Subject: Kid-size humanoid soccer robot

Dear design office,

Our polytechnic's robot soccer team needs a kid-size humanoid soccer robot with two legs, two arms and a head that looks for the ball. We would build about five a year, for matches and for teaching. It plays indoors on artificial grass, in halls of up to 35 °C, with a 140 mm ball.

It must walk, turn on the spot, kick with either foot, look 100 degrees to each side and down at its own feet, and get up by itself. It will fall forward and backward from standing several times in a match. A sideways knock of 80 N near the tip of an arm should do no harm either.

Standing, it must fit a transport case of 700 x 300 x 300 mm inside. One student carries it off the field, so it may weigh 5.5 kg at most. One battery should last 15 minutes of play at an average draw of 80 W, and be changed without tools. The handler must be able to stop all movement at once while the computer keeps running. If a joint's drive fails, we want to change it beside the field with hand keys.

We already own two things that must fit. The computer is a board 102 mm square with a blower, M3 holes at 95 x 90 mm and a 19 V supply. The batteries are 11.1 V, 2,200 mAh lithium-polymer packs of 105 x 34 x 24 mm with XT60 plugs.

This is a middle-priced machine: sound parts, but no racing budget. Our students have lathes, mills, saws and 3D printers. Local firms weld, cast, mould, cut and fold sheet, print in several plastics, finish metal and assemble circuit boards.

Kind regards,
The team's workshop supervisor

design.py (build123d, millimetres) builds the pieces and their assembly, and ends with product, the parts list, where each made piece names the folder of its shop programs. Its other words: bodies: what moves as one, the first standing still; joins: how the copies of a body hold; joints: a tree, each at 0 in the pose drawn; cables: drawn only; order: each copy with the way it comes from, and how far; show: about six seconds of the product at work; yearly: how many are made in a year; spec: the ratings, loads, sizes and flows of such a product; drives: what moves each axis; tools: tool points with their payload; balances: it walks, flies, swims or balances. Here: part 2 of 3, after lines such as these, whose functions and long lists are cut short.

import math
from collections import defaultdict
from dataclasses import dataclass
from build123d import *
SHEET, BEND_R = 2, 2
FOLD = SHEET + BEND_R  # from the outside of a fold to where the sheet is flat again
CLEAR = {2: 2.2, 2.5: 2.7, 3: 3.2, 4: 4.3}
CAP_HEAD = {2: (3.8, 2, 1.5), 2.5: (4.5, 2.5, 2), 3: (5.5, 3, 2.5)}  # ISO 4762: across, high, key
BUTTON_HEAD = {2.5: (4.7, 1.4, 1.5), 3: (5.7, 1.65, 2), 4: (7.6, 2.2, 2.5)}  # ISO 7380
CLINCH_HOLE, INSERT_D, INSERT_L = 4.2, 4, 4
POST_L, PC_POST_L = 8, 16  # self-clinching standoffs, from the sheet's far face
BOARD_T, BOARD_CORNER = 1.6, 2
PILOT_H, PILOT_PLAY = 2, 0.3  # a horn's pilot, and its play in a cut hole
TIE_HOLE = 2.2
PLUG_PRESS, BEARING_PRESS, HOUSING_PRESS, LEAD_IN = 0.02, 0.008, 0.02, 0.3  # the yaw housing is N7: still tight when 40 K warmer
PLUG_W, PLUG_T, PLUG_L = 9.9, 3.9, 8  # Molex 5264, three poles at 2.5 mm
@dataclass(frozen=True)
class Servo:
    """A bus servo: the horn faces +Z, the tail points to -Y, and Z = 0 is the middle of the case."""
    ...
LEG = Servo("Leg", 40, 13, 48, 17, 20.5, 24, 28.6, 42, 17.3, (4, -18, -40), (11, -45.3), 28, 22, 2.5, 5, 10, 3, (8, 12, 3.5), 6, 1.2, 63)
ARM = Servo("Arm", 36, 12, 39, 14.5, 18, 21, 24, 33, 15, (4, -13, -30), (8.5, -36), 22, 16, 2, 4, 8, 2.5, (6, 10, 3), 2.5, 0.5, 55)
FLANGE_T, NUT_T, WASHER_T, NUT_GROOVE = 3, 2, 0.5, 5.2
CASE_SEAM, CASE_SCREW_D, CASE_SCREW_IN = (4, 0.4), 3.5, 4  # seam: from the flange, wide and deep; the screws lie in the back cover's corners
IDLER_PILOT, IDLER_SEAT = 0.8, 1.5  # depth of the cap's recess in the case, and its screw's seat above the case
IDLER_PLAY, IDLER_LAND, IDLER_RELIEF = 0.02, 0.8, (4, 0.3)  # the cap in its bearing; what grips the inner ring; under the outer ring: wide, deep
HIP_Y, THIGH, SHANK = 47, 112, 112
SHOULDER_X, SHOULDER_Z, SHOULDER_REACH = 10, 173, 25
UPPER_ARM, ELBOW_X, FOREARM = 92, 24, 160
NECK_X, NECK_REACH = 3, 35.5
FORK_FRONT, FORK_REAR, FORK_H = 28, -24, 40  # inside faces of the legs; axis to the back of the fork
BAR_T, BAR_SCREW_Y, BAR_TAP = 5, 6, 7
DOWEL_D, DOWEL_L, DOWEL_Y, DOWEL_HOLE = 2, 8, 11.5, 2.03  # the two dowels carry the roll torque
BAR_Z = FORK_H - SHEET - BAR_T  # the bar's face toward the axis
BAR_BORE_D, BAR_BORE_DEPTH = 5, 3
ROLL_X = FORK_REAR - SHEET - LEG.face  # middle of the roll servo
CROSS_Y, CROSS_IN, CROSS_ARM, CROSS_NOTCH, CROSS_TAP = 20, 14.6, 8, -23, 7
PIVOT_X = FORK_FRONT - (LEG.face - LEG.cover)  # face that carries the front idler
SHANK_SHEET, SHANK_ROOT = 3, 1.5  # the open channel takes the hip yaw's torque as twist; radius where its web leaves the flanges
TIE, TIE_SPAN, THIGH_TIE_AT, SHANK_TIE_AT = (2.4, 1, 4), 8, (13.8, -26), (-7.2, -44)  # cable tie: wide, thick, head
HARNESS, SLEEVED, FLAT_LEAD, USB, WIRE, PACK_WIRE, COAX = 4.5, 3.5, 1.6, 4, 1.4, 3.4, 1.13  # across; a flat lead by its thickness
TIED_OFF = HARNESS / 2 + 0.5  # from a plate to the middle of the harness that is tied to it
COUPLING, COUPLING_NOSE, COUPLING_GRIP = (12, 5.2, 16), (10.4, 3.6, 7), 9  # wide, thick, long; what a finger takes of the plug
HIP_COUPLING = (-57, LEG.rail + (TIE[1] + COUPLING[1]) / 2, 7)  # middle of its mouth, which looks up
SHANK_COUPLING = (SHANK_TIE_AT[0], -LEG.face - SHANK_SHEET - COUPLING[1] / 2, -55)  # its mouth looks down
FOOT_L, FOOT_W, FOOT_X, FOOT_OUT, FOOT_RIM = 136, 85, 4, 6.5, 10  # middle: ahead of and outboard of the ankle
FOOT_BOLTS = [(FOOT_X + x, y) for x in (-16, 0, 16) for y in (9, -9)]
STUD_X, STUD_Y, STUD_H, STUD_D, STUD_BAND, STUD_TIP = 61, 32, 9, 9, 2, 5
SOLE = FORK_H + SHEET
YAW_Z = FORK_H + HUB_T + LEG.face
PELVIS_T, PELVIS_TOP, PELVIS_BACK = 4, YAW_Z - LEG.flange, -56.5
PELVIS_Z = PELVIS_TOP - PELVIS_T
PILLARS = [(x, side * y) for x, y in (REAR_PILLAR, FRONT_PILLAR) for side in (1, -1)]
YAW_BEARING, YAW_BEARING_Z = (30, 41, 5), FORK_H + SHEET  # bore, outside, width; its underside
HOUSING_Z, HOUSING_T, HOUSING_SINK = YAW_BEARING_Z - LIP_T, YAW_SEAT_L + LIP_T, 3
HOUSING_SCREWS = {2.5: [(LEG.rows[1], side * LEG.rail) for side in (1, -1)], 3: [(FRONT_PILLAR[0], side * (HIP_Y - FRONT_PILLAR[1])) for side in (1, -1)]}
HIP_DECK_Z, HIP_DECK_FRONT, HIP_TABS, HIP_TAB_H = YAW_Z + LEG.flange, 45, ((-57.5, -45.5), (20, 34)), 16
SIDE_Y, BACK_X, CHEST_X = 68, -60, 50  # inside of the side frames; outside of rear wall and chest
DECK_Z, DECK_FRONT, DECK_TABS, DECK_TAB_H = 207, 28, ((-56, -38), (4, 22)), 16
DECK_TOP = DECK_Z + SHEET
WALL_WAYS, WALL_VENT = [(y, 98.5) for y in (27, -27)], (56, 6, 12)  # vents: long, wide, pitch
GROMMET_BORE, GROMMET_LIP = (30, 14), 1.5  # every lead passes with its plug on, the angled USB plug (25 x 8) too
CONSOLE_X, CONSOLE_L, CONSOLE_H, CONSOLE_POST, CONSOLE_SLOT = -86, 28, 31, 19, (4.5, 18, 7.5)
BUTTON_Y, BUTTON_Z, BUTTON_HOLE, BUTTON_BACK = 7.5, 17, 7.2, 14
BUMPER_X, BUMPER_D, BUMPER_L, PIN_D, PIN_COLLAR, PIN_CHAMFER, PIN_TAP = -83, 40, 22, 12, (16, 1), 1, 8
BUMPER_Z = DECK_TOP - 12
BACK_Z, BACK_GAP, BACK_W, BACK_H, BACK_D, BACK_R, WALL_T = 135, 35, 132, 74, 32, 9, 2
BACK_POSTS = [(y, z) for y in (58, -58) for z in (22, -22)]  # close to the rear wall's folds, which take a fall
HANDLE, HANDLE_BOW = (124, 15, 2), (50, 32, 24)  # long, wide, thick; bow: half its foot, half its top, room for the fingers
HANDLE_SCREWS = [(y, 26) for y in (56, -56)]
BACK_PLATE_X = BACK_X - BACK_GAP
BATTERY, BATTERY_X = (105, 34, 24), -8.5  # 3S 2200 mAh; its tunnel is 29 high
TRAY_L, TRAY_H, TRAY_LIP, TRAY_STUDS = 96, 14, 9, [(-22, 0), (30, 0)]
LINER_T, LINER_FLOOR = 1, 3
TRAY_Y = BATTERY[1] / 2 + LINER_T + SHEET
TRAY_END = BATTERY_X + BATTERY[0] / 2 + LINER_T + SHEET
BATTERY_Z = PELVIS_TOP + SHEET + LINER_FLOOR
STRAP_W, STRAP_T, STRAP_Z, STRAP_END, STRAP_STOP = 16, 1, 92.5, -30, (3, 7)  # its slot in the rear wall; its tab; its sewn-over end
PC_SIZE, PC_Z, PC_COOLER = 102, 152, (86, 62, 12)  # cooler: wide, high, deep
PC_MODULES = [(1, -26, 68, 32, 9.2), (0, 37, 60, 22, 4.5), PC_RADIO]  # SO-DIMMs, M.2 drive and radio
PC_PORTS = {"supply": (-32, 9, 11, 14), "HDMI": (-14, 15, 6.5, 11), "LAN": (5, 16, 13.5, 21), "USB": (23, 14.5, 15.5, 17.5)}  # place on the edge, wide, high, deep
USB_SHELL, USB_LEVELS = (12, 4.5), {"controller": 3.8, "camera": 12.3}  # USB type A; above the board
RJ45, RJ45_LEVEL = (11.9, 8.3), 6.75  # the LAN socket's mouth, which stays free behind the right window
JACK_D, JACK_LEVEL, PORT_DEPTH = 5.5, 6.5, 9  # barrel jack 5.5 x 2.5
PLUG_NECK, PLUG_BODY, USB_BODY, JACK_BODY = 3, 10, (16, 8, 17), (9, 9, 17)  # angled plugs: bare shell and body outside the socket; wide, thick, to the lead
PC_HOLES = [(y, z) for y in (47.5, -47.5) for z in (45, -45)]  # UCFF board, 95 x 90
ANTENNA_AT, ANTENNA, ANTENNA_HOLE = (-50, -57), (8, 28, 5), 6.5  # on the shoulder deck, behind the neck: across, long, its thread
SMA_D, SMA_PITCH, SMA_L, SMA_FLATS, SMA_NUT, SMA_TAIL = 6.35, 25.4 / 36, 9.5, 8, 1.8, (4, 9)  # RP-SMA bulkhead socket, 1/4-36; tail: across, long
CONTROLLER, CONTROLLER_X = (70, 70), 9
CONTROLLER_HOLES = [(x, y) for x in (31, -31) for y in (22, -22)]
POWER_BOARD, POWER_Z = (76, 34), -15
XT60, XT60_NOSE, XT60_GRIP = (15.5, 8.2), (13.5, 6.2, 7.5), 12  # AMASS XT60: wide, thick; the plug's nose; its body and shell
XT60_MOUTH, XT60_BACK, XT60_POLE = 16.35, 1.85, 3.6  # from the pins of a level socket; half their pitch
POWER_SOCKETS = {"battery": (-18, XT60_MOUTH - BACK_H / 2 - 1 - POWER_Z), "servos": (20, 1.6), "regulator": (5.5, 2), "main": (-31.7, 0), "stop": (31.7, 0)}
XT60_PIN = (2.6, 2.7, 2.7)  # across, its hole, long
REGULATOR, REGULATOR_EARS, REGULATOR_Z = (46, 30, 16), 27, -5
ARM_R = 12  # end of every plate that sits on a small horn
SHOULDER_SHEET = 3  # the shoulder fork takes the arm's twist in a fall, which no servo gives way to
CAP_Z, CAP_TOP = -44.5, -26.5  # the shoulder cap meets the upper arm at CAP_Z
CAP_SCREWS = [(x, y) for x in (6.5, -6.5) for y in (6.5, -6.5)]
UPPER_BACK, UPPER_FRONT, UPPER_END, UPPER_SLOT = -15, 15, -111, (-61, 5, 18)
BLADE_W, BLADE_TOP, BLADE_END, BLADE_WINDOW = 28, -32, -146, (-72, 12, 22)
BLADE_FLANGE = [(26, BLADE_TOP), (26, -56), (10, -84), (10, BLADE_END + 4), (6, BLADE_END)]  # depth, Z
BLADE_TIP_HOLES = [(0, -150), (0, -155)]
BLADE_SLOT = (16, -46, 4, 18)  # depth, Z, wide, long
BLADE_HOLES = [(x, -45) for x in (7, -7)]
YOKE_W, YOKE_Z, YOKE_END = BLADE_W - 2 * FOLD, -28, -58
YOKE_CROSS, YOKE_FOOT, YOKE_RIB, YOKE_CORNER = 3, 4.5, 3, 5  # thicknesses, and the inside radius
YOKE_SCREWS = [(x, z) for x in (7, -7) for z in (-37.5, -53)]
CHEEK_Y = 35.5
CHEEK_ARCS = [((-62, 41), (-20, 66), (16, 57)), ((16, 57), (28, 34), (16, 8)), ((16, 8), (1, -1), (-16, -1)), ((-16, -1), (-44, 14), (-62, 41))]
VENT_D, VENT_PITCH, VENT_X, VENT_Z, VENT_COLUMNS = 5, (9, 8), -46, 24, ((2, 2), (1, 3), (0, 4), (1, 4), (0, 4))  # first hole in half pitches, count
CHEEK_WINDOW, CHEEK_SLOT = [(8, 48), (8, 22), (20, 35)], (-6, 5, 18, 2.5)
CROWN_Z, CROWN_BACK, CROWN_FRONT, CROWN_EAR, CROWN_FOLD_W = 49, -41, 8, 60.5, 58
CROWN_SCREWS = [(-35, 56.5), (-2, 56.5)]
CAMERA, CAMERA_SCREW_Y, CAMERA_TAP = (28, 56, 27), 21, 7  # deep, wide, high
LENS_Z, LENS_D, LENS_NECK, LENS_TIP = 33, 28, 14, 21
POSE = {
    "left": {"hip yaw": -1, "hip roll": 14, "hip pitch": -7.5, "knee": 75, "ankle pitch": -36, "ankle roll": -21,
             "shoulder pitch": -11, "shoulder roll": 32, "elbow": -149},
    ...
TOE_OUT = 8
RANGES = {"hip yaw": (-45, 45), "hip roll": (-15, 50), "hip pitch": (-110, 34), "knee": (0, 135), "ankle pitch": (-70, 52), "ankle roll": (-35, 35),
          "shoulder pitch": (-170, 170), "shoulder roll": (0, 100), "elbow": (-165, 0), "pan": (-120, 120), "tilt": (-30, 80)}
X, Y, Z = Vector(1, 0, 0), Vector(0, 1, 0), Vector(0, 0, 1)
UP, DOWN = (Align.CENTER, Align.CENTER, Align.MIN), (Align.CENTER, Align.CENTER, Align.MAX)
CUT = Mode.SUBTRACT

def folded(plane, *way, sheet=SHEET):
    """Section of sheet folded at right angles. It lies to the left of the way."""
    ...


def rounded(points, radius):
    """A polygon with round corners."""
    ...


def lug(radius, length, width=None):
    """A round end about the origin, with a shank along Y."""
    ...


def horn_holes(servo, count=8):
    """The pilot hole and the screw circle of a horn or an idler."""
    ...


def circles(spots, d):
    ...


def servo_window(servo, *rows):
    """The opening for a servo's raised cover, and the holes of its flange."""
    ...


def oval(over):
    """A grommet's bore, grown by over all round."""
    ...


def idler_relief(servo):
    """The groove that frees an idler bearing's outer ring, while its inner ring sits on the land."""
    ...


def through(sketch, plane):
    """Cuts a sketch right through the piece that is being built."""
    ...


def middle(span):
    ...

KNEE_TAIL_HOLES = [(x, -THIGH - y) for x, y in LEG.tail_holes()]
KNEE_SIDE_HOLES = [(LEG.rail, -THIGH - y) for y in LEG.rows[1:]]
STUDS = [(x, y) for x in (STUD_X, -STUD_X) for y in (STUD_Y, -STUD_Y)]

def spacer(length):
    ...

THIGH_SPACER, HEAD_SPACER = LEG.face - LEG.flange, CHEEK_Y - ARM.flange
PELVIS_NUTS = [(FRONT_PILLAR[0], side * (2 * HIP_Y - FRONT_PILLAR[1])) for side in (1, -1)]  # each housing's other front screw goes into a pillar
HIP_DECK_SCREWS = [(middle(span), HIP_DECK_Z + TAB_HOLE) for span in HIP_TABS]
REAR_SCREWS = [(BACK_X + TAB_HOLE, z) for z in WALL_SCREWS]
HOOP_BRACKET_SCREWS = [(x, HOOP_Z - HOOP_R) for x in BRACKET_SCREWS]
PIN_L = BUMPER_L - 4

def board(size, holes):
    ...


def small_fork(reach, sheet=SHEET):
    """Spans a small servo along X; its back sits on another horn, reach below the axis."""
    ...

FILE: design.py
def make_shoulder_fork():
    return small_fork(SHOULDER_REACH, SHOULDER_SHEET)


def make_neck_fork():
    return small_fork(NECK_REACH)


def make_shoulder_cap():
    """Grips the tail of the shoulder roll servo."""
    half = ARM.flange + SHEET
    with BuildPart() as piece:
        extrude(folded(Plane.XZ, (-half, CAP_TOP), (-half, CAP_Z), (half, CAP_Z), (half, CAP_TOP)), amount=ARM.width / 2 + 0.5, both=True)
        fillet(piece.edges().filter_by(Axis.X).group_by(Axis.Z)[-1], 2)
        through(servo_window(ARM, 2), Plane.YZ)
        through(circles(CAP_SCREWS, CLEAR[2.5]), Plane.XY)
    return piece.part


ELBOW_HOLES = [(ARM.rail, ARM.rows[1]), (ARM.rail, ARM.rows[2]), (-ARM.rail, ARM.rows[2])]  # up, forward


def make_upper_arm():
    half = ARM.flange + SHEET
    with BuildPart() as piece:
        section = folded(Plane.YZ.offset(UPPER_BACK), (half, UPPER_END), (half, CAP_Z), (-half, CAP_Z), (-half, UPPER_END))
        extrude(section, amount=UPPER_FRONT - UPPER_BACK, dir=X)
        fillet(piece.edges().filter_by(Axis.Y).group_by(Axis.Z)[0], 2)
        with BuildSketch(Plane.XZ):
            with Locations((ELBOW_X, -UPPER_ARM)):
                RectangleRounded(2 * ARM.cover_end + 1, ARM.cover_w + 0.6, 2)
                add(circles([(x, z) for z, x in ELBOW_HOLES], CLEAR[2.5]))
            with Locations((middle((UPPER_BACK, UPPER_FRONT)), UPPER_SLOT[0] - 2)):
                SlotOverall(UPPER_SLOT[2], UPPER_SLOT[1], rotation=90)
        extrude(amount=half, both=True, mode=CUT)
        through(circles(CAP_SCREWS, CLEAR[2.5]), Plane.XY)
    return piece.part


def make_forearm():
    """A channel that opens toward -Y, on the elbow's horn."""
    half, outer, flat = BLADE_W / 2, ARM.face + SHEET, BLADE_W / 2 - FOLD
    deep = BLADE_FLANGE[0][0]
    with BuildPart() as piece:
        section = folded(Plane.XY.offset(BLADE_TOP), (half, outer - deep), (half, outer), (-half, outer), (-half, outer - deep))
        extrude(section, amount=BLADE_TOP - BLADE_END, dir=-Z)
        with BuildSketch(Plane.YZ):
            Polygon((outer, BLADE_TOP), *[(outer - depth, z) for depth, z in BLADE_FLANGE], (outer, BLADE_END), align=None)
            with Locations((outer - BLADE_SLOT[0], BLADE_SLOT[1])):
                SlotOverall(BLADE_SLOT[3], BLADE_SLOT[2], rotation=90, mode=CUT)
        extrude(amount=half, both=True, mode=Mode.INTERSECT)
        with BuildSketch(Plane.XZ.offset(-outer)):
            add(lug(ARM_R, BLADE_TOP, 2 * flat))
            with Locations((0, flat - FOREARM)):
                add(lug(flat, FOREARM + BLADE_END - flat))
        extrude(amount=SHEET)
        with BuildSketch(Plane.XZ.offset(-outer)):
            add(horn_holes(ARM))
            add(circles(YOKE_SCREWS, CLEAR[2.5]))
            add(circles(BLADE_TIP_HOLES + BLADE_HOLES, TIE_HOLE))
            with Locations((0, BLADE_WINDOW[0])):
                RectangleRounded(*BLADE_WINDOW[1:], 1.5)
        extrude(amount=SHEET, mode=CUT)
    return piece.part


YOKE_LEG = -ARM.face - SHEET  # outer face of the leg on the idler
YOKE_RIB_CORNERS = [(YOKE_Z - YOKE_CROSS, YOKE_LEG), (YOKE_Z - YOKE_CROSS, ARM.face - YOKE_FOOT), (YOKE_END, ARM.face - YOKE_FOOT)]


def make_elbow_yoke():
    """A ribbed bracket that brings the forearm round to the elbow's idler. A side load on the tip reaches horn and idler as pull and
    push, and does not bend the forearm's flat neck. X runs up the forearm, and Y along the elbow's axis."""
    heel, corner, toe = YOKE_RIB_CORNERS
    with BuildPart() as piece:
        with BuildSketch() as section:
            Polygon(heel, (YOKE_W / 2, YOKE_LEG), (YOKE_W / 2, -ARM.face), (YOKE_Z, -ARM.face), (YOKE_Z, ARM.face), (YOKE_END, ARM.face), toe, corner, align=None)
            fillet([section.vertices().sort_by_distance(inside)[0] for inside in ((YOKE_Z, -ARM.face), corner)], YOKE_CORNER)
        extrude(amount=YOKE_W / 2, both=True)
        with BuildSketch():  # the rib
            Polygon(*YOKE_RIB_CORNERS, align=None)
        extrude(amount=YOKE_RIB / 2, both=True)
        extrude(Plane.XZ * lug(YOKE_W / 2, YOKE_END).rotate(Axis.Z, -90), amount=ARM.face + SHEET, both=True, mode=Mode.INTERSECT)
        through(horn_holes(ARM), Plane.XZ)
        extrude(Plane.XZ.offset(-ARM.face) * circles([(z, x) for x, z in YOKE_SCREWS], 2.5), amount=YOKE_FOOT + 1, mode=CUT)
    return piece.part


CHEEK_SCREWS = [(x, ARM.rail) for x in ARM.rows[:2]]


def make_head_cheek():
    with BuildPart() as piece:
        with BuildSketch() as outline:
            with BuildLine():
                for arc in CHEEK_ARCS:
                    ThreePointArc(*arc)
            make_face()
            fillet(outline.vertices().sort_by(Axis.X)[0], 3)
            add(circles([(VENT_X + column * VENT_PITCH[0], VENT_Z + (first / 2 + k) * VENT_PITCH[1])
                         for column, (first, count) in enumerate(VENT_COLUMNS) for k in range(count)], VENT_D), mode=CUT)
            add(rounded(CHEEK_WINDOW, 0.5), mode=CUT)
            with Locations(CHEEK_SLOT[:2]):
                SlotOverall(*CHEEK_SLOT[2:], mode=CUT)
            add(circles(CHEEK_SCREWS + CROWN_SCREWS, CLEAR[2.5]), mode=CUT)
        extrude(amount=SHEET, dir=Z)
    return piece.part


def make_camera_cradle():
    """The crown between the cheeks; its front is folded down to carry the camera."""
    under, ears_end = CROWN_Z - SHEET, CROWN_FRONT - FOLD - 2
    with BuildPart() as piece:
        section = folded(Plane.YZ.offset(CROWN_BACK), (-CHEEK_Y, CROWN_EAR), (-CHEEK_Y, under), (CHEEK_Y, under), (CHEEK_Y, CROWN_EAR))
        extrude(section, amount=ears_end - CROWN_BACK, dir=X)
        fillet(piece.edges().filter_by(Axis.Y).group_by(Axis.Z)[-1], 3)
        extrude(folded(Plane.XZ, (CROWN_FRONT, LENS_Z - LENS_D / 2), (CROWN_FRONT, CROWN_Z), (ears_end, CROWN_Z)), amount=CROWN_FOLD_W / 2, both=True)
        with BuildSketch(Plane.YZ):
            with Locations((0, LENS_Z)):
                add(lug(LENS_NECK / 2 + 0.3, -LENS_D))
            add(circles([(CAMERA_SCREW_Y, LENS_Z), (-CAMERA_SCREW_Y, LENS_Z)], CLEAR[2.5]))
        extrude(amount=CROWN_FRONT, mode=CUT)
        through(circles(CROWN_SCREWS, CLEAR[2.5]), Plane.XZ)
    return piece.part


def make_head_spacer():
    return spacer(HEAD_SPACER)


# ================================================================ bought parts
def plug_section(over=0):
    """A bus plug's section; two bevels key it."""
    with BuildSketch() as section:
        Rectangle(PLUG_T + over, PLUG_W + over)
        chamfer(section.vertices().group_by(Axis.X)[-1], 1)
    return section.sketch


def servo_case(servo, nuts=True):
    """The three-part case with its two bus sockets; the nuts that lie behind its flanges are drawn as part of it"""
    holes, length = servo.side_holes(0, 1, 2) + servo.tail_holes(), servo.head + servo.tail
    waist, inner = servo.rail - 1.3, servo.flange - FLANGE_T
    with BuildPart() as piece:
        with BuildSketch(Plane.XY.offset(inner)) as flange:
            with Locations((0, servo.head - length / 2)):
                Rectangle(servo.width, length)
            chamfer(flange.vertices(), 4)
        extrude(amount=FLANGE_T)
        with BuildSketch(Plane.XY.offset(servo.flange)):
            with Locations((0, (servo.head - servo.cover_end) / 2)):
                RectangleRounded(servo.cover_w, servo.head + servo.cover_end, 3)
        extrude(amount=servo.cover - servo.flange)
        chamfer(piece.edges().group_by(Axis.Z)[-1], 1)
        with BuildSketch():
            end = servo.tail_hole[1] + 1.3
            with Locations((0, middle((servo.head, end)))):
                RectangleRounded(2 * waist, servo.head - end, 4)
        extrude(amount=inner)
        below, seam = CASE_SEAM
        with BuildSketch(Plane.XY.offset(inner - below)):
            with Locations((0, middle((servo.head, end)))):
                Rectangle(servo.width, length + 1)
                RectangleRounded(2 * (waist - seam), servo.head - end - 2 * seam, 4 - seam, mode=CUT)
        extrude(amount=seam, mode=CUT)
        extrude(circles(servo.side_holes(0, 1, 2), NUT_GROOVE), amount=inner, mode=CUT)
        extrude(Plane.XY.offset(inner) * circles(holes, CLEAR[2.5]), amount=FLANGE_T, mode=CUT)
        if nuts:
            with BuildSketch(Plane.XY.offset(inner)):
                with Locations(*servo.side_holes(0, 1, 2)):
                    RegularPolygon(2.5, 6, major_radius=False, rotation=90)
                with Locations(*servo.tail_holes()):
                    RegularPolygon(2.5, 6, major_radius=False)
                add(circles(holes, 2.5), mode=CUT)
            extrude(amount=-NUT_T)
        mirror(about=Plane.XY)
        x, y, floor = servo.socket
        for side in (1, -1):
            with Locations((side * (servo.width / 2 - 2.5), y, -inner)):
                Box(5, PLUG_W + 1.6, floor + inner + PLUG_L / 2, align=UP)
            extrude(Location((side * x, y, floor), 90 - 90 * side) * plug_section(), amount=2 * PLUG_L, mode=CUT)
        with Locations((0, 0, servo.cover)):
            Cylinder(servo.pilot / 2 - 0.95, 8, align=DOWN, mode=CUT)
        with Locations((0, 0, -servo.cover)):
            Cylinder(servo.bearing[0] / 2 + 0.05, IDLER_PILOT, align=UP, mode=CUT)
            Cylinder(servo.centre / 2, 6, align=UP, mode=CUT)
        with BuildSketch(Plane.XY.offset(-servo.cover)):
            add(idler_relief(servo))
        extrude(amount=IDLER_RELIEF[1], mode=CUT)
        with BuildSketch(Plane.XY.offset(-servo.cover)):  # the heads of the case's own four screws
            with Locations(*[(side * (servo.cover_w / 2 - CASE_SCREW_IN), y) for side in (1, -1) for y in (servo.head - CASE_SCREW_IN, CASE_SCREW_IN - servo.cover_end)]):
                Circle(CASE_SCREW_D / 2 + seam)
                Circle(CASE_SCREW_D / 2, mode=CUT)
                RegularPolygon(0.75, 6, major_radius=False)
        extrude(amount=1, mode=CUT)
    return piece.part


def servo_output(servo, floating=False):
    """Output shaft, thrust washer, horn and centre screw. A floating horn has neither washer nor screw: it slides on its spline, and passes only torque."""
    with BuildPart() as piece:
        with Locations((0, 0, servo.face)):
            Cylinder(servo.disc / 2, servo.face - servo.cover - WASHER_T, align=DOWN)
            Cylinder(servo.pilot / 2, PILOT_H, align=UP)
            Cylinder(servo.pilot / 2 - 1, servo.face - servo.cover + 7.9, align=DOWN)
        chamfer(piece.edges().group_by(Axis.Z)[-1], 0.3)
        if not floating:
            with Locations((0, 0, servo.cover + WASHER_T)):
                Cylinder(servo.pcd / 2 - 2, WASHER_T - 0.05, align=DOWN)
        with PolarLocations(servo.pcd / 2, 8):
            Hole(servo.thread / 2)
        with BuildSketch(Plane.XY.offset(servo.face + PILOT_H)):
            Circle(servo.centre)
            if not floating:
                Circle(servo.centre - 0.4, mode=CUT)
                RegularPolygon(servo.centre * 0.4, 6, major_radius=False)
        extrude(amount=-1.5, mode=CUT)
    return piece.part


def ring(inside, outside, low, high):
    with BuildPart() as piece:
        with BuildSketch(Plane.XY.offset(low)):
            Circle(outside / 2)
            Circle(inside / 2, mode=CUT)
        extrude(amount=high - low)
    return piece.part


# An idler set stands on Z = 0, the back of its servo.
def idler_disc(servo):
    top = servo.face - servo.cover
    with BuildPart() as piece:
        add(ring(servo.bearing[1] - BEARING_PRESS, servo.disc, WASHER_T, top))
        with PolarLocations(servo.pcd / 2, 8):
            Hole(servo.thread / 2)
    return piece.part


def bearing_ring(size, outer):
    bore, outside, width = size
    race = middle((bore, outside))
    return ring(race + 0.05, outside, 0, width) if outer else ring(bore, race - 0.05, 0, width)


def idler_cap(servo):
    """A sliding fit in the inner ring, which its screw clamps against the case; with the screw out, it lifts away."""
    bore, _, top = servo.bearing
    with BuildPart() as piece:
        add(ring(CLEAR[servo.centre], bore - IDLER_PLAY, 0.1 - IDLER_PILOT, top))
        chamfer(max(piece.edges().filter_by(GeomType.CIRCLE).group_by(Axis.Z)[0], key=lambda rim: rim.radius), LEAD_IN)
        add(ring(CLEAR[servo.centre], bore + 2 * IDLER_LAND, top, top + PILOT_H))
        with Locations((0, 0, IDLER_SEAT)):
            Cylinder(CAP_HEAD[servo.centre][0] / 2 + 0.1, 2 * top, align=UP, mode=CUT)
    return piece.part


def make_bus_plug():
    with BuildPart() as piece:
        extrude(plug_section(PLUG_PRESS), amount=PLUG_L)
    return piece.part


def make_camera():
    """Z = 0 is the face behind the cradle's front; the lens looks along +Z, and Y is up."""
    deep, wide, high = CAMERA
    tip = LENS_TIP - CROWN_FRONT + SHEET
    with BuildPart() as piece:
        with BuildSketch():
            RectangleRounded(wide, high, 6)
        extrude(amount=-deep)
        chamfer(piece.edges().group_by(Axis.Z)[-1], BEND_R)
        Cylinder(LENS_NECK / 2, tip, align=UP)
        with Locations((0, 0, tip)):
            Cylinder(LENS_D / 2, tip - SHEET - 1.5, align=DOWN)
        fillet(piece.edges().group_by(Axis.Z)[-1], 1)
        with Locations((0, 0, tip)):
            Cone(LENS_NECK / 2, LENS_D / 2 - 2.5, 2, align=DOWN, mode=CUT)
        with Locations((CAMERA_SCREW_Y, 0), (-CAMERA_SCREW_Y, 0)):
            Cylinder(2.5 / 2, CAMERA_TAP, align=DOWN, mode=CUT)
    return piece.part


def port(name, level, edge=-1):
    """The mouth of a socket in the computer's -X or +X edge; Z points out of it, and Y along the edge."""
    return Plane((edge * PC_SIZE / 2, PC_PORTS[name][0], BOARD_T + level), x_dir=-edge * Z, z_dir=edge * X)


def make_computer():
    """Z = 0 is the board's face that carries the blower, Y is up."""
    wide, high, deep = PC_COOLER
    with BuildPart() as piece:
        add(board((PC_SIZE, PC_SIZE), PC_HOLES))
        with Locations(((wide - PC_SIZE) / 2, 0)):
            Box(wide, high, deep, align=DOWN)
        add(ring(16, 44, -deep, 6 - deep), mode=CUT)  # the blower's intake
        for x, y, *size in PC_MODULES:
            with Locations((x, y, BOARD_T)):
                Box(*size, align=UP)
        for name, edge in [(name, -1) for name in PC_PORTS] + [("USB", 1)]:
            place, wide, high, deep = PC_PORTS[name]
            with Locations((edge * (PC_SIZE - deep) / 2, place, BOARD_T)):
                Box(deep, wide, high, align=UP)
        for level in USB_LEVELS.values():
            with Locations(port("USB", level), port("USB", level, 1)):
                Box(*reversed(USB_SHELL), PORT_DEPTH, align=DOWN, mode=CUT)
        with Locations(port("LAN", RJ45_LEVEL)):
            Box(*reversed(RJ45), PORT_DEPTH, align=DOWN, mode=CUT)
        with Locations(port("supply", JACK_LEVEL)):
            Cylinder(JACK_D / 2, PORT_DEPTH, align=DOWN, mode=CUT)
    return piece.part


def angled_plug(shell, body):
    """Z = 0 is the socket's mouth; the lead leaves toward -Y."""
    wide, thick, tail = body
    with BuildPart() as piece:
        with Locations((0, (wide / 2 - tail) / 2, PLUG_NECK)):
            Box(thick, wide / 2 + tail, PLUG_BODY, align=UP)
        fillet(piece.edges().filter_by(Axis.X), 2)
        extrude(Plane.XY.offset(PLUG_NECK) * shell, amount=-PLUG_NECK - PORT_DEPTH)
    return piece.part


def make_usb_plug():
    with BuildSketch() as shell:
        Rectangle(USB_SHELL[1] + PLUG_PRESS, USB_SHELL[0] + PLUG_PRESS)
    return angled_plug(shell.sketch, USB_BODY)


def make_supply_plug():
    return angled_plug(circles([(0, 0)], JACK_D + PLUG_PRESS), JACK_BODY)


def make_antenna_socket():
    """Z = 0 is the deck's underside."""
    with BuildPart() as piece:
        with BuildSketch():
            RegularPolygon(SMA_FLATS / 2, 6, major_radius=False)
        extrude(amount=-SMA_NUT)
        Cylinder(SMA_TAIL[0] / 2, SMA_TAIL[1], align=DOWN)
        Cylinder(SMA_D / 2, SMA_L, align=UP)
    return piece.part


def make_antenna():
    """Z = 0 is the end of its socket."""
    across, long, thread = ANTENNA
    with BuildPart() as piece:
        with Locations((0, 0, -thread)):
            Cylinder(across / 2, long, align=UP)
        fillet(piece.edges().group_by(Axis.Z)[-1], 3)
        Cylinder(SMA_D / 2, thread, align=DOWN, mode=CUT)
    return piece.part


def keyed(wide, thick, over=0):
    """The section of an AMASS connector; two bevels key it."""
    with BuildSketch() as section:
        Rectangle(wide + over, thick + over)
        chamfer(section.vertices().group_by(Axis.X)[-1], thick / 4)
    return section.sketch


def connector_socket(body, length, nose):
    """Z = 0 is its mouth."""
    with BuildPart() as piece:
        extrude(keyed(*body), amount=-length)
        extrude(keyed(*nose[:2]), amount=-nose[2], mode=CUT)
    return piece.part


def connector_plug(body, grip, nose):
    with BuildPart() as piece:
        extrude(keyed(*body), amount=grip)
        extrude(keyed(*nose[:2], PLUG_PRESS), amount=-nose[2])
    return piece.part


def make_battery_socket():
    """It lies on the power board, with its pins toward -Y."""
    with BuildPart() as piece:
        add(connector_socket(XT60, XT60_MOUTH + XT60_BACK, XT60_NOSE))
        with BuildSketch(Plane.XZ):
            add(circles([(x, -XT60_MOUTH) for x in (XT60_POLE, -XT60_POLE)], XT60_PIN[0]))
        extrude(amount=XT60[1] / 2 + XT60_PIN[2])
    return piece.part


def make_regulator():
    with BuildPart() as piece:
        Box(*REGULATOR, align=UP)
        with BuildSketch():
            SlotCenterToCenter(2 * REGULATOR_EARS, 9)
            add(circles([(REGULATOR_EARS, 0), (-REGULATOR_EARS, 0)], CLEAR[3]), mode=CUT)
        extrude(amount=SHEET)
    return piece.part


def make_battery():
    with BuildPart() as piece:
        Box(*BATTERY, align=UP)
        fillet(piece.edges().filter_by(Axis.X), 2.5)
    return piece.part


def make_tray_liner():
    """Foam between the pack and the tray. Z = 0 is the tray's floor."""
    with BuildPart() as piece:
        Box(TRAY_L, BATTERY[1] + 2 * LINER_T, TRAY_H - SHEET, align=UP)
        fillet(piece.edges().filter_by(Axis.X).group_by(Axis.Z)[0], BEND_R)
        with Locations((TRAY_END - SHEET - BATTERY_X, 0)):
            Box(TRAY_L / 2, 2 * (TRAY_Y - FOLD), TRAY_LIP - SHEET, align=(Align.MAX, Align.CENTER, Align.MIN))
        fillet(piece.edges().filter_by(Axis.Y).group_by(Axis.X)[-1].sort_by(Axis.Z)[0], BEND_R)
        with Locations((0, 0, LINER_FLOOR)):
            Box(*BATTERY, align=UP, mode=CUT)
    return piece.part


def make_battery_strap():
    """Hangs from a slot in the rear wall, passes behind the pack, and closes on a hook pad under the pelvis plate."""
    rear = BATTERY_X - BATTERY[0] / 2
    inside = [(BACK_X + SHEET, STRAP_Z - 1), (BACK_X, STRAP_Z - 1), (rear, BATTERY_Z + BATTERY[2]), (rear, BATTERY_Z), (PELVIS_BACK, PELVIS_Z), (STRAP_END, PELVIS_Z)]
    shifts = [(0, 1), (-1, 1), (-1, 0), (-1, -0.2), (-0.6, -1), (0, -1)]
    outside = [(x + u * STRAP_T, z + w * STRAP_T) for (x, z), (u, w) in zip(inside, shifts)]
    with BuildPart() as piece:
        with BuildSketch(Plane.XZ):
            Polygon(*outside, *reversed(inside), align=None)
            with Locations((BACK_X + SHEET, STRAP_Z)):
                Rectangle(*STRAP_STOP, align=(Align.MIN, Align.CENTER))
        extrude(amount=STRAP_W / 2, both=True)
    return piece.part


def make_handle():
    """Webbing that bows out from the back cover, and folds flat in a fall. Z points backward from the cover, Y up."""
    (long, wide, thick), (foot, top, high) = HANDLE, HANDLE_BOW
    half = [(top, high), (foot, 0), (long / 2, 0), (long / 2, thick), (foot + thick / 2, thick), (top + thick / 2, high + thick)]
    with BuildPart() as piece:
        with BuildSketch(Plane.XZ):
            Polygon(*half, *[(-x, z) for x, z in reversed(half)], align=None)
        extrude(amount=wide / 2, both=True)
        through(circles([(x, 0) for x, _ in HANDLE_SCREWS], CLEAR[3]), Plane.XY)
    return piece.part


def make_cable_tie():
    """Drawn round a plate's strut and the lead on it. The plate lies on Y = 0, and the lead toward +Y."""
    wide, thick, head = TIE
    with BuildPart() as piece:
        with BuildSketch():
            with Locations((0, SHEET / 2)):
                Rectangle(TIE_SPAN, SHEET)
            with Locations((0, SHEET + TIED_OFF)):
                Circle(TIED_OFF)
            inside = make_hull()
            offset(amount=thick)
            add(inside, mode=CUT)
        extrude(amount=wide / 2, both=True)
        with Locations((0, SHEET + HARNESS + 1 + thick / 2)):
            Box(head, head, head, align=(Align.CENTER, Align.MIN, Align.CENTER))
    return piece.part


def make_coupling_tie():
    """Drawn round the shank's rear strut and the coupling on it, which lies toward +Y."""
    wide, thick, head = TIE
    half, strut, top = COUPLING[0] / 2, TIE_SPAN / 2, SHANK_SHEET + COUPLING[1]
    with BuildPart() as piece:
        with BuildSketch():
            inside = Polygon((strut, 0), (half, SHANK_SHEET), (half, top), (-half, top), (-half, SHANK_SHEET), (-strut, 0), align=None)
            offset(amount=thick)
            add(inside, mode=CUT)
        extrude(amount=wide / 2, both=True)
        with Locations((0, top + thick / 2)):
            Box(head, head, head, align=(Align.CENTER, Align.MIN, Align.CENTER))
    return piece.part


def make_hip_tie():
    """Drawn through the two spare holes of a roll servo, which lie along X, and round the coupling and the lead beside it."""
    wide, thick, head = TIE
    with BuildPart() as piece:
        with BuildSketch():
            with Locations((0, thick / 2)):
                inside = Rectangle(2 * LEG.flange, COUPLING[1], align=(Align.CENTER, Align.MIN))
            offset(amount=thick)
            add(inside, mode=CUT)
        extrude(amount=wide / 2, both=True)
        with Locations((-LEG.flange - thick / 2, head)):
            Box(head, head, head, align=(Align.MAX, Align.CENTER, Align.CENTER))
    return piece.part


def make_foam_bumper():
    with BuildPart() as piece:
        Cylinder(BUMPER_D / 2, BUMPER_L, align=UP)
        fillet(piece.edges().filter_by(GeomType.CIRCLE), 5)
        Cylinder(PIN_D / 2 + 0.05, PIN_L + 0.5, align=UP, mode=CUT)
    return piece.part


def make_grommet():
    with BuildPart() as piece:
        extrude(Plane.XY.offset(-GROMMET_LIP) * oval(2 * GROMMET_LIP), amount=SHEET + 2 * GROMMET_LIP)
        extrude(oval(2 * GROMMET_LIP) - oval(GROMMET_LIP), amount=SHEET, mode=CUT)
        through(oval(0), Plane.XY)
    return piece.part


def make_rocker_switch():
    with BuildPart() as piece:
        Box(21, 15, 2, align=UP)
        Box(19, 12.7, 11, align=DOWN)
        with Locations((3.5, 0, -11), (-3.5, 0, -11)):
            Box(0.8, 4.8, 6.1, align=DOWN)
        with BuildSketch(Plane.XZ):
            Polygon((-8.3, 2), (8.3, 2), (8.3, 5.1), (-8.3, 3), align=None)
        extrude(amount=5, both=True)
    return piece.part


def make_push_button():
    with BuildPart() as piece:
        for d, low, high in ((9.5, 3 - BUTTON_BACK, -WALL_T), (7, -WALL_T, 3), (4, 3, 7)):
            extrude(Plane.XY.offset(low) * circles([(0, 0)], d), amount=high - low)
        with Locations((2, 0, -BUTTON_BACK), (-2, 0, -BUTTON_BACK)):
            Box(2, 0.6, 3, align=UP)
    return piece.part


def screw(d, length, button=False):
    across, high, key = (BUTTON_HEAD if button else CAP_HEAD)[d]
    dome = [(across / 2, high * 0.15), (across * 0.4, high * 0.65), (key * 0.62, high)]
    crown = dome if button else [(across / 2, high * 0.9), (across / 2 - high * 0.1, high)]
    with BuildPart() as piece:
        with BuildSketch(Plane.XZ):
            Polygon((0, -length), (d / 2, -length), (d / 2, 0), (across / 2, 0), *crown, (0, high), align=None)
        revolve(axis=Axis.Z)
        with BuildSketch(Plane.XY.offset(high)):
            RegularPolygon(key / 2, 6, major_radius=False)
        extrude(amount=-high * 0.55, mode=CUT)
    return piece.part


def hexagon(flats, length, thread):
    """A nut, or a standoff that is tapped through."""
    with BuildPart() as piece:
        with BuildSketch():
            RegularPolygon(flats / 2, 6, major_radius=False)
            Circle(thread / 2, mode=CUT)
        extrude(amount=length)
    return piece.part


def pin(d, length):
    with BuildPart() as piece:
        Cylinder(d / 2, length, align=UP)
        chamfer(piece.edges().group_by(Axis.Z)[-1], 0.3)
    return piece.part


def make_clinch_nut():
    with BuildPart() as piece:
        add(ring(3, 6.3, 0, 1.5))
        add(ring(3, CLINCH_HOLE, -0.9, 0))
    return piece.part


# ================================================================ links and joints
def seat(origin, z, y=None):
    """A place whose Z, and Y if it matters, point as given."""
    return Location(Plane(origin, z_dir=z) if y is None else Plane(origin, x_dir=y.cross(z), z_dir=z))


def turned(axis, angle):
    return Location((0, 0, 0), tuple(axis), angle)


HERE, FLIP = Location(), Rot(0, 180, 0)
SIDES = {"left": 1, "right": -1}
SHOULDER_Y = SIDE_Y - ARM.flange + ARM.face + SHOULDER_REACH
TILT_Z = DECK_Z - ARM.flange + ARM.face + NECK_REACH
LEG_CHAIN = [("hip yaw", "hip fork", Z, 0), ("hip roll", "hip", X, 0), ("hip pitch", "thigh", Y, 0),
             ("knee", "shank", Y, THIGH), ("ankle pitch", "ankle", Y, SHANK), ("ankle roll", "foot", X, 0)]


def standing():
    foot = Pos(0, -HIP_Y)
    for name, _, axis, drop in LEG_CHAIN:
        foot = foot * Pos(0, 0, -drop) * turned(axis, POSE["right"][name])
    return Pos(0, 0, SOLE + STUD_H) * Rot(0, 0, -90 - TOE_OUT) * foot.inverse()


LINKS = {"trunk": standing()}
PLACES, BODIES, JOINTS, DRIVES, JOINS, CASES = defaultdict(list), defaultdict(list, trunk=[]), [], [], [], {}


def point(link, p):
    return [round(v, 3) for v in (LINKS[link] * Pos(p)).position]


def pointing(place, way):
    return [round(v, 6) for v in (place * Pos(way)).position - place.position]


@dataclass
class Joint:
    """A driven hinge: the links that carry its servo's case and horn, and the servo's place on each."""

    name: str
    servo: Servo
    case_link: str
    case: Location
    horn_link: str
    horn: Location


def joint(side, name, on, moves, at, axis, servo, mount, case_moves=False):
    """Hangs a new link on another by a servo; mount is the servo's place about the joint's centre."""
    angle, (low, high), moves = POSE[side][name], RANGES[name], moves if side == "neck" else f"{side} {moves}"
    if side == "right" and axis != Y:
        low, high = -high, -low
    LINKS[moves] = LINKS[on] * Pos(at) * turned(axis, angle)
    JOINTS.append({"name": f"{side} {name}", "type": "hinge", "on": on, "moves": moves,
                   "at": point(on, at), "axis": pointing(LINKS[on], axis), "range": [low - angle, high - angle]})
    fixed, moving = (on, Pos(at) * mount), (moves, mount)
    return Joint(f"{side} {name}", servo, *(moving + fixed if case_moves else fixed + moving))


O = Vector(0, 0, 0)
AXES = {}

for side, s in SIDES.items():
    for made in (
        joint(side, "hip yaw", "trunk", "hip fork", (0, s * HIP_Y, 0), Z, LEG, seat(YAW_Z * Z, -Z, X)),
        joint(side, "hip roll", f"{side} hip fork", "hip", O, X, LEG, seat(ROLL_X * X, X, Z), case_moves=True),
        joint(side, "hip pitch", f"{side} hip", "thigh", O, Y, LEG, seat(O, s * Y, Z)),
        joint(side, "knee", f"{side} thigh", "shank", -THIGH * Z, Y, LEG, seat(O, s * Y, -Z)),
        joint(side, "ankle pitch", f"{side} shank", "ankle", -SHANK * Z, Y, LEG, seat(O, s * Y, -Z), case_moves=True),
        joint(side, "ankle roll", f"{side} ankle", "foot", O, X, LEG, seat(ROLL_X * X, X, -Z)),
        joint(side, "shoulder pitch", "trunk", "shoulder", (SHOULDER_X, s * SHOULDER_Y, SHOULDER_Z), Y, ARM,
              seat(-s * (SHOULDER_REACH + ARM.face) * Y, s * Y, Z)),
        joint(side, "shoulder roll", f"{side} shoulder", "upper arm", O, X, ARM, seat(O, X, Z), case_moves=True),
        joint(side, "elbow", f"{side} upper arm", "forearm", (ELBOW_X, 0, -UPPER_ARM), Y, ARM, seat(O, s * Y, X)),
    ):
        AXES[made.name] = made
AXES["neck pan"] = joint("neck", "pan", "trunk", "neck", (NECK_X, 0, TILT_Z), Z, ARM, seat(-(NECK_REACH + ARM.face) * Z, Z, X))
AXES["neck tilt"] = joint("neck", "tilt", "neck", "head", O, Y, ARM, seat(O, Y, X), case_moves=True)


# ================================================================ copies, in their order of assembly
def put(piece, link, *places, way=None, travel=30):
    """Places copies on a link, and gives the step that fits them: from the link's direction way, or else along their own Z."""
    names = []
    for place in places:
        PLACES[piece].append(LINKS[link] * place)
        names.append(f"{piece}-{len(PLACES[piece])}")
    BODIES[link] += names
    return {"put": names, "from": pointing(LINKS[link], way) if way else pointing(PLACES[piece][-1], Z), "travel": travel}


def first(step):
    return step["put"][0]


def joined(step, to, how):
    JOINS.extend([name, first(to), how] for name in step["put"])
    return step


def group(name, steps, link, *moves):
    """What is built aside, and then brought in; the moves lead from its place outward."""
    path = [pointing(LINKS[link], move) for move in moves]
    way = {"path": path} if len(path) > 1 else {"from": list(Vector(path[0]).normalized()), "travel": round(Vector(path[0]).length, 1)}
    return [{"group": name, "steps": steps}, {"put": ["@" + name], **way}]


def spread(base, spots, z=0):
    return [base * Pos(x, y, z) for x, y in spots]


def on_side(s, spots, y):
    """Places at these X and Z that face side s of a link, y from its middle."""
    return [seat((x, s * y, z), s * Y, Z) for x, z in spots]


def upright_sheet(s, y):
    """The place of a flat piece on side s of a link, with its inner face y from the middle."""
    return Location(Plane.XZ.offset(-s * y - SHEET * (s > 0)))


def screws(size, link, base, spots, z=0):
    return put(size, link, *spread(base, spots, z), travel=float(size.split("x")[-1]) + 4)


def on_circle(servo, count):
    """Four, five or all eight of a horn's holes; five lie toward the servo's short end."""
    angles = range(0, 360, 90) if count == 4 else range(0, 45 * count, 45)
    return [(servo.pcd / 2 * math.cos(math.radians(a)), servo.pcd / 2 * math.sin(math.radians(a))) for a in angles]


def plug_place(axis, hand):
    x, y, floor = axis.servo.socket
    return axis.case * Location((hand * x, y, floor), 90 - 90 * hand)


def plug_steps(axis, *hands):
    """An empty plug shuts an unused socket that faces the grass."""
    steps = []
    for hand in hands:
        plug = joined(put("Bus plug", axis.case_link, plug_place(axis, hand)), CASES[axis.name], "press")
        place = PLACES["Bus plug"][-1]
        steps.append({"put": plug["put"], "path": [pointing(place, (PLUG_L / 2 + 0.5) * Z), pointing(place, 12 * X)]})
    return steps


def servo_steps(axis, hands=(1, -1), piece=None):
    """A servo, and those of its plugs that go in with it."""
    servo = axis.servo
    case = CASES[axis.name] = put(f"{piece or servo.name} servo case", axis.case_link, axis.case)
    output = put(f"{piece or servo.name} servo output", axis.horn_link, axis.horn)
    DRIVES.append({"joint": axis.name, "by": [first(case), first(output)], "rated": servo.rated, "peak": servo.stall, "speed": 6 * servo.rpm})
    return [{"put": [first(case), first(output)]}, *plug_steps(axis, *hands)]


def hand_toward(axis, toward):
    """Which of a servo's two sockets lies on that side."""
    return 1 if Vector(pointing(axis.case, X)).dot(toward) > 0 else -1


def disc_screw(servo, sheet):
    return f"Screw M{servo.thread}x{servo.horn_screw + sheet - SHEET}"


def horn_screws(axis, count, sheet=SHEET):
    servo = axis.servo
    return screws(disc_screw(servo, sheet), axis.horn_link, axis.horn, on_circle(servo, count), servo.face + sheet)


def idler_steps(axis, count, way, back=None, sheet=SHEET):
    """The disc slides in between case and bracket from the case link's direction way; the cap then centres it."""
    servo, back = axis.servo, back or FLIP * Pos(0, 0, axis.servo.cover)
    fixed, moving, name = axis.case * back, axis.horn * back, f"{servo.name} idler"
    disc = put(f"{name} disc", axis.horn_link, moving)
    outer = joined(put(f"{name} outer ring", axis.horn_link, moving), disc, "press")
    inner = put(f"{name} inner ring", axis.case_link, fixed)
    bearing = {**outer, "put": [first(outer), first(inner)]}
    return [
        *group(f"{axis.name} idler", [disc, bearing], axis.case_link, 45 * way),
        put(f"{name} cap", axis.case_link, fixed, travel=10),
        screws(f"Screw M{servo.centre}x6", axis.case_link, fixed, [(0, 0)], IDLER_SEAT),
        screws(disc_screw(servo, sheet), axis.horn_link, moving, on_circle(servo, count), servo.face - servo.cover + sheet),
    ]


def clinched(sheet, link, base, spots, piece="Clinch nut", way=None):
    return joined(put(piece, link, *spread(base, spots), way=way, travel=12), sheet, "press")


SHIFT = PILOT_H + 0.2  # a servo enters its fork this far off, and is then pushed onto the horn's pilot or the dowels


def flange_screws(roll, hand):
    """They are laid into the case's grooves from the side; the key reaches them through the rear flange's holes."""
    base = roll.case * FLIP
    step = screws("Button screw M2.5x8", roll.case_link, base, [(hand * LEG.rail, y) for y in LEG.rows[1:]], FLANGE_T - LEG.flange)
    return {"put": step["put"], "path": [pointing(LINKS[roll.case_link] * base, move) for move in (9 * Z, 10 * hand * X)]}


def dowels(link, base, bar):
    """Set in the bar with retaining compound."""
    return joined(put("Dowel", link, *[base * seat((FORK_REAR + DOWEL_L - SHEET, y, BAR_Z + BAR_T / 2), -X) for y in (DOWEL_Y, -DOWEL_Y)], travel=10), bar, "glue")


def block_steps(pitch, roll, pitch_hands, roll_hands=(1, -1)):
    """Pitch and roll servo with their axes crossed: the same block serves hip and ankle. Each block has a loom of its own. It is plugged
    into the pitch servo first, its tail is laid in a cross bracket's open notch, and the roll servo then closes the notch."""
    link, upright = pitch.case_link, Vector(pointing(roll.case, Y))
    cross_middle = middle(LEG.rows[1:]) * upright
    rear = [
        *servo_steps(roll, (), "Roll"),
        put("Hip fork plate" if upright.Z > 0 else "Ankle fork plate", roll.horn_link, roll.horn * Pos(0, 0, LEG.face)),
        horn_screws(roll, 5),
    ]
    front = [
        *servo_steps(pitch, pitch_hands),
        *[put("Cross bracket", link, Location(Plane(cross_middle + hand * CROSS_Y * Y, x_dir=X, z_dir=-hand * Y)), way=hand * Y) for hand in (1, -1)],
        put("Pivot block", link, seat(PIVOT_X * X, X, upright)),
    ]
    for hand in (1, -1):
        flank = seat(hand * CROSS_Y * Y, hand * Y, upright)
        ahead = Vector(pointing(flank, X)).X
        spots = [(-ahead * LEG.rail, y) for y in LEG.rows[1:]] + [(ahead * LEG.rail, y) for y in LEG.rows[:2]]
        front.append(screws("Button screw M2.5x8", link, flank, spots))
    return [*rear, *group(f"{pitch.name} servo", front, link, 50 * X), *[flange_screws(roll, hand) for hand in (1, -1)], *plug_steps(roll, *roll_hands)]


def thigh_steps(side):
    """The steps, and the two side plates by their hand."""
    knee = AXES[f"{side} knee"]
    link, steps, plates = knee.case_link, servo_steps(knee, (hand_toward(knee, X),)), {}
    for hand in (1, -1):
        plates[hand] = put("Thigh plate", link, upright_sheet(hand, LEG.face), way=hand * Y)
        steps += [
            put("Thigh spacer", link, *on_side(hand, KNEE_TAIL_HOLES + KNEE_SIDE_HOLES, LEG.flange)), plates[hand],
            put("Screw M2.5x14", link, *on_side(hand, KNEE_TAIL_HOLES, LEG.face + SHEET), travel=18),
        ]
    steps.append(put("Thigh web", link, HERE, way=X))
    return steps + [put("Screw M2.5x16", link, *on_side(hand, KNEE_SIDE_HOLES, LEG.face + 2 * SHEET), travel=20) for hand in (1, -1)], plates


UPSIDE_DOWN = Rot(180, 0, 0)


def foot_steps(side):
    link, s = f"{side} foot", SIDES[side]
    plate = Location((FOOT_X, s * FOOT_OUT, -SOLE), 90 - 90 * s)
    bar = put("Foot bar", link, UPSIDE_DOWN * Pos(0, 0, BAR_Z), way=Z, travel=55)
    return [
        put("Foot plate", link, plate),
        put("Stud", link, *[place * FLIP for place in spread(plate, STUDS)]),
        screws("Button screw M3x8", link, plate, STUDS, SHEET),
        put("Ankle fork", link, UPSIDE_DOWN, way=Z), bar,
        screws("Button screw M2.5x8", link, UPSIDE_DOWN, FOOT_BOLTS, SOLE), dowels(link, UPSIDE_DOWN, bar),
    ]


def close_fork_steps(roll):
    """Screws the fork plate to its bar, and fits the idler behind the fork's front leg."""
    spots = [(y, BAR_Z + BAR_T / 2) for y in (BAR_SCREW_Y, -BAR_SCREW_Y)]
    upright = Vector(pointing(roll.case, Y))
    return [screws("Button screw M2.5x8", roll.horn_link, roll.horn * FLIP, spots, -LEG.face),
            *idler_steps(roll, 5, (X.cross(upright) + 0.4 * upright).normalized(), Pos(0, 0, PIVOT_X - ROLL_X))]


def tied(piece, link, places, *to):
    step = put(piece, link, *places)
    for other in to:
        joined(step, other, "tie")
    return {"put": step["put"], "in_place": "tied"}


def tie_step(link, plate, hand, at, piece="Cable tie", *more):
    return tied(piece, link, [Pos(at[0], hand * LEG.face, at[1]) * Rot(0, 0, 90 - 90 * hand)], plate, *more)


def coupling_at(side, name):
    """The link of a leg's coupling, and the place of its mouth."""
    (x, y, z), way = (HIP_COUPLING, Z) if name == "hip" else (SHANK_COUPLING, -Z)
    return f"{side} {name}", Location(Plane((x, SIDES[side] * y, z), x_dir=X, z_dir=way))


def coupling_plug_step(side, name, socket):
    return joined(put("Coupling plug", *coupling_at(side, name), travel=COUPLING_NOSE[2] + 2), socket, "press")


def hip_tie_steps(roll, s, socket):
    place = lambda hand: [Pos(ROLL_X, hand * LEG.rail, LEG.rows[0]) * Rot(90 - 90 * hand, 0, 0)]
    return [tied("Hip tie", roll.case_link, place(s), CASES[roll.name], socket), tied("Hip tie", roll.case_link, place(-s), CASES[roll.name])]


def yaw_bearing_steps(side):
    """Hub, bearing, housing and lid are pressed together on the bench, and go onto the horn as one."""
    fork, under = f"{side} hip fork", Pos(0, SIDES[side] * HIP_Y)
    hub = put("Yaw hub", fork, Pos(0, 0, YAW_BEARING_Z))
    inner = joined(put("Yaw bearing inner ring", fork, Pos(0, 0, YAW_BEARING_Z), way=-Z), hub, "press")
    housing = put("Yaw housing", "trunk", under * Pos(0, 0, HOUSING_Z), way=-Z)
    outer = joined(put("Yaw bearing outer ring", "trunk", under * Pos(0, 0, YAW_BEARING_Z)), housing, "press")
    lid = put("Housing lid", "trunk", under * Pos(0, 0, YAW_BEARING_Z + YAW_BEARING[2]))
    return [
        *group(f"{side} yaw bearing", [hub, {**inner, "put": [first(inner), first(outer)]}, housing, lid], "trunk", -30 * Z),
        *[screws(f"Screw M{d}x14", "trunk", under * UPSIDE_DOWN, spots, -HOUSING_Z - HOUSING_SINK) for d, spots in HOUSING_SCREWS.items()],
    ]


def leg_steps(side):
    s = SIDES[side]
    yaw, hip_roll, hip_pitch, knee, ankle_pitch, ankle_roll = (AXES[f"{side} {name}"] for name, *_ in LEG_CHAIN)
    thigh, shank, hip_fork = hip_pitch.horn_link, knee.horn_link, yaw.horn_link
    shank_step, (thigh_built, thigh_plates) = put("Shank", shank, HERE), thigh_steps(side)
    at_hip, at_shank = (put("Coupling socket", *coupling_at(side, name), way=hand * Y) for name, hand in (("hip", s), ("shank", -s)))
    hip_block = [*block_steps(hip_pitch, hip_roll, (1, -1), (s,)), at_hip, *hip_tie_steps(hip_roll, s, at_hip)]
    leg = [
        *thigh_built,
        *group(f"{side} hip block", hip_block, thigh, -s * SHIFT * Y, 90 * Z),
        horn_screws(hip_pitch, 8), *idler_steps(hip_pitch, 8, Z),
        {"put": shank_step["put"], "path": [pointing(LINKS[shank], s * SHIFT * Y), pointing(LINKS[shank], -60 * Z)]},
        horn_screws(knee, 8, SHANK_SHEET), *idler_steps(knee, 8, -X, sheet=SHANK_SHEET),
        # the hip block's loom is led down the leg, and its last tail goes into the knee servo from behind
        *plug_steps(knee, hand_toward(knee, -X)), tie_step(thigh, thigh_plates[s], s, THIGH_TIE_AT),
        at_shank, tie_step(shank, shank_step, -s, SHANK_TIE_AT, "Coupling tie", at_shank),
        *group(f"{side} ankle block", block_steps(ankle_pitch, ankle_roll, (-s,)), shank, -s * SHIFT * Y, -90 * X),
        horn_screws(ankle_pitch, 8, SHANK_SHEET), *idler_steps(ankle_pitch, 8, -Z, sheet=SHANK_SHEET),
        *group(f"{side} foot", foot_steps(side), ankle_roll.horn_link, SHIFT * X, -70 * Z),
        *close_fork_steps(ankle_roll), coupling_plug_step(side, "shank", at_shank),
    ]
    bar = put("Hip bar", hip_fork, Pos(0, 0, BAR_Z), way=-Z, travel=55)
    return [
        put("Clamp disc", hip_fork, Pos(0, 0, FORK_H), way=-Z),
        put("Hip fork", hip_fork, HERE, way=-Z),
        bar, dowels(hip_fork, HERE, bar),
        screws("Screw M2.5x12", hip_fork, UPSIDE_DOWN, on_circle(LEG, 4), -BAR_Z - BAR_BORE_DEPTH),
        *group(f"{side} leg", leg, hip_fork, -SHIFT * X, -70 * Z),
        *close_fork_steps(hip_roll), coupling_plug_step(side, "hip", at_hip),
    ]


def arm_steps(side):
    s = SIDES[side]
    pitch, roll, elbow = (AXES[f"{side} {name}"] for name in ("shoulder pitch", "shoulder roll", "elbow"))
    upper, fore, hand = roll.case_link, elbow.horn_link, Rot(0, 0, 90 - 90 * s)
    blade = hand * Location(Plane.XZ) * FLIP
    forearm = [
        put("Forearm", fore, hand), put("Elbow yoke", fore, hand * seat(O, -X, Y), way=-s * Y, travel=50),
        screws("Button screw M2.5x6", fore, blade, YOKE_SCREWS, ARM.face + SHEET),
    ]
    arm = [
        put("Upper arm", upper, HERE), put("Shoulder cap", upper, HERE),
        screws("Button screw M2.5x6", upper, HERE, CAP_SCREWS, CAP_Z + SHEET),
        put("Nut M2.5", upper, *spread(FLIP, CAP_SCREWS, SHEET - CAP_Z), travel=8),
        *group(f"{roll.name} servo", servo_steps(roll), upper, 40 * Z),
        *[screws("Button screw M2.5x8", upper, roll.case * turn, ARM.side_holes(2), ARM.flange + SHEET) for turn in (HERE, FLIP)],
        *group(f"{elbow.name} servo", servo_steps(elbow, (s,)), upper, 50 * X),
        *[screws("Button screw M2.5x8", upper, elbow.case * turn, [(way * x, y) for x, y in ELBOW_HOLES], ARM.flange + SHEET)
          for turn, way in ((HERE, s), (FLIP, -s))],
        *group(f"{side} forearm", forearm, fore, s * SHIFT * Y, 60 * Vector(-1, 0, -1).normalized()),
        horn_screws(elbow, 4), *idler_steps(elbow, 4, X),
    ]
    return [
        put("Shoulder fork", pitch.horn_link, Location(Plane(O, x_dir=X, z_dir=s * Y))), horn_screws(pitch, 8, SHOULDER_SHEET),
        *group(f"{side} arm", arm, pitch.horn_link, -SHIFT * X, s * 60 * Y),
        horn_screws(roll, 4, SHOULDER_SHEET), *idler_steps(roll, 4, s * Y, sheet=SHOULDER_SHEET),
    ]


def head_steps():
    pan, tilt = AXES["neck pan"], AXES["neck tilt"]
    front = seat((CROWN_FRONT - SHEET, 0, LENS_Z), X, Z)
    crown = [
        put("Camera cradle", "head", HERE), put("Camera", "head", front, way=-Z, travel=40),
        screws("Button screw M2.5x8", "head", front, [(CAMERA_SCREW_Y, 0), (-CAMERA_SCREW_Y, 0)], SHEET),
    ]
    steps = [
        put("Neck fork", "neck", Rot(0, 0, 90)), horn_screws(pan, 4),
        *group("neck tilt servo", servo_steps(tilt, (-1,)), "neck", -SHIFT * Y, 60 * Z),
        horn_screws(tilt, 4), *idler_steps(tilt, 4, Z),
    ]
    for hand in (1, -1):
        steps += [
            put("Head spacer", "head", *on_side(hand, CHEEK_SCREWS, ARM.flange)),
            put("Head cheek", "head", upright_sheet(hand, CHEEK_Y), way=hand * Y),
            put("Screw M2.5x30", "head", *on_side(hand, CHEEK_SCREWS, CHEEK_Y + SHEET), travel=34),
            *(group("crown", crown, "head", 50 * Z) if hand > 0 else []),
            put("Button screw M2.5x6", "head", *on_side(hand, CROWN_SCREWS, CHEEK_Y + SHEET), travel=10),
            put("Nut M2.5", "head", *on_side(-hand, CROWN_SCREWS, SHEET - CHEEK_Y), travel=8),
        ]
    return steps


def tab_nuts(sheet, spots):
    return [joined(put("Clinch nut", "trunk", *on_side(-s, spots, SHEET - SIDE_Y), travel=8), sheet, "press") for s in (1, -1)]


def side_screws(s, spots):
    return put("Button screw M3x6", "trunk", *on_side(s, spots, SIDE_Y + SHEET), travel=10)


def grommets(base, spots, turn=0):
    return put("Grommet", "trunk", *[place * Rot(0, 0, turn) for place in spread(base, spots)], travel=12)


CONTROLLER_AT = Pos(CONTROLLER_X, 0, HIP_DECK_Z + POST_L)
PC_AT = seat((BACK_X + PC_POST_L, 0, PC_Z), X, Z)
# the USB plugs take the left edge, where they cover no other socket
PC_PLUGS = {name: PC_AT * Location(port("USB", level, 1)) for name, level in USB_LEVELS.items()} | {"supply": PC_AT * Location(port("supply", JACK_LEVEL)) * Rot(0, 0, 90)}
BACK_AT = seat((BACK_PLATE_X, 0, BACK_Z), -X, Z)
POWER_AT = BACK_AT * Pos(0, POWER_Z, POST_L)
REGULATOR_AT = BACK_AT * Pos(0, REGULATOR_Z) * FLIP
BATTERY_SOCKET_AT = POWER_AT * Location(Plane((POWER_SOCKETS["battery"][0], POWER_SOCKETS["battery"][1] - XT60_MOUTH, BOARD_T + XT60[1] / 2), x_dir=X, z_dir=-Y))
ANTENNA_SOCKET_AT = Pos(*ANTENNA_AT, DECK_Z)
CONSOLE_AT = Pos(CONSOLE_X, 0, DECK_TOP)
BATTERY_AT = Pos(BATTERY_X, 0, BATTERY_Z)


def pelvis_steps():
    yaws = [AXES[f"{side} hip yaw"] for side in SIDES]
    plate = put("Pelvis plate", "trunk", Pos(0, 0, PELVIS_Z))
    steps = [plate, clinched(plate, "trunk", Pos(0, 0, PELVIS_TOP), PELVIS_NUTS)]
    for yaw in yaws:
        steps += [*group(f"{yaw.name} servo", servo_steps(yaw, (), "Yaw"), "trunk", 30 * Z),
                  screws("Screw M2.5x10", "trunk", yaw.case, LEG.side_holes(2), LEG.flange + PELVIS_T)]
    steps += [
        put("Hip pillar", "trunk", *spread(HERE, PILLARS, PELVIS_TOP), travel=40),
        screws("Button screw M3x10", "trunk", UPSIDE_DOWN, PILLARS[:2], -PELVIS_Z),
        *yaw_bearing_steps("left"), *yaw_bearing_steps("right"),
    ]
    deck = put("Hip deck", "trunk", Pos(0, 0, HIP_DECK_Z))
    posts = clinched(deck, "trunk", Pos(CONTROLLER_X, 0, HIP_DECK_Z), CONTROLLER_HOLES, "Board post", -Z)
    tray = put("Battery tray", "trunk", Pos(0, 0, PELVIS_TOP))
    studs = clinched(tray, "trunk", Pos(0, 0, PELVIS_TOP + SHEET) * UPSIDE_DOWN, TRAY_STUDS, "Tray stud", Z)
    return [
        *steps, *group("battery tray", [tray, studs], "trunk", 45 * Z),
        put("Lock nut M3", "trunk", *spread(UPSIDE_DOWN, TRAY_STUDS, PELVIS_T - PELVIS_TOP), travel=8),
        joined(put("Tray liner", "trunk", BATTERY_AT * Pos(0, 0, -LINER_FLOOR), travel=45), tray, "glue"),
        *group("hip deck", [deck, posts, *tab_nuts(deck, HIP_DECK_SCREWS)], "trunk", 30 * Z),
        *[screws("Button screw M2.5x8", "trunk", yaw.case * FLIP, LEG.side_holes(0, 2), LEG.flange + SHEET) for yaw in yaws],
        screws("Button screw M3x8", "trunk", HERE, PILLARS, HIP_DECK_Z + SHEET),
        put("Controller board", "trunk", CONTROLLER_AT),
        screws("Button screw M3x6", "trunk", CONTROLLER_AT, CONTROLLER_HOLES, BOARD_T),
    ]


def rear_wall_steps():
    wall, inside = put("Rear wall", "trunk", Pos(BACK_X, 0, 0)), seat((BACK_X, 0, BACK_Z), X, Z)
    built = [
        wall, *tab_nuts(wall, REAR_SCREWS), clinched(wall, "trunk", seat((BACK_X, 0, PC_Z), X, Z), PC_HOLES, "Computer post", -X),
        grommets(inside * Pos(0, -BACK_Z), WALL_WAYS),
        put("Back standoff", "trunk", *spread(inside * FLIP, BACK_POSTS)),
        screws("Button screw M3x6", "trunk", inside, BACK_POSTS, SHEET),
        put("Computer", "trunk", PC_AT),
        screws("Button screw M3x6", "trunk", PC_AT, PC_HOLES, BOARD_T),
    ]
    aside, brought = group("rear wall", built, "trunk", 90 * Vector(-1, 0, -1).normalized())
    swing = {"at": point("trunk", (BUMPER_X, 0, BUMPER_Z)), "axis": pointing(LINKS["trunk"], Y), "angle": 45}  # it swings out under the bumpers, with the computer
    return [aside, {**brought, "turn": swing}, *[side_screws(s, REAR_SCREWS) for s in (1, -1)]]


def computer_plug_step(name):
    """A finger pushes it home through the side frame's window."""
    return joined(put("Supply plug" if name == "supply" else "USB plug", "trunk", PC_PLUGS[name]), {"put": ["Computer-1"]}, "press")


def side_steps(side):
    s, pitch = SIDES[side], AXES[f"{side} shoulder pitch"]
    frame = put("Side frame", "trunk", upright_sheet(s, SIDE_Y), way=s * Y)
    built = [
        frame, joined(put("Clinch nut", "trunk", *on_side(-s, HOOP_BRACKET_SCREWS, -SIDE_Y), travel=8), frame, "press"),
        *group(f"{pitch.name} servo", servo_steps(pitch, (-s,)), "trunk", -s * 30 * Y),
        screws("Button screw M2.5x8", "trunk", pitch.case, ARM.side_holes(0, 2), ARM.flange + SHEET),
    ]
    return [*group(f"{side} side", built, "trunk", s * 50 * Y), side_screws(s, HIP_DECK_SCREWS)]
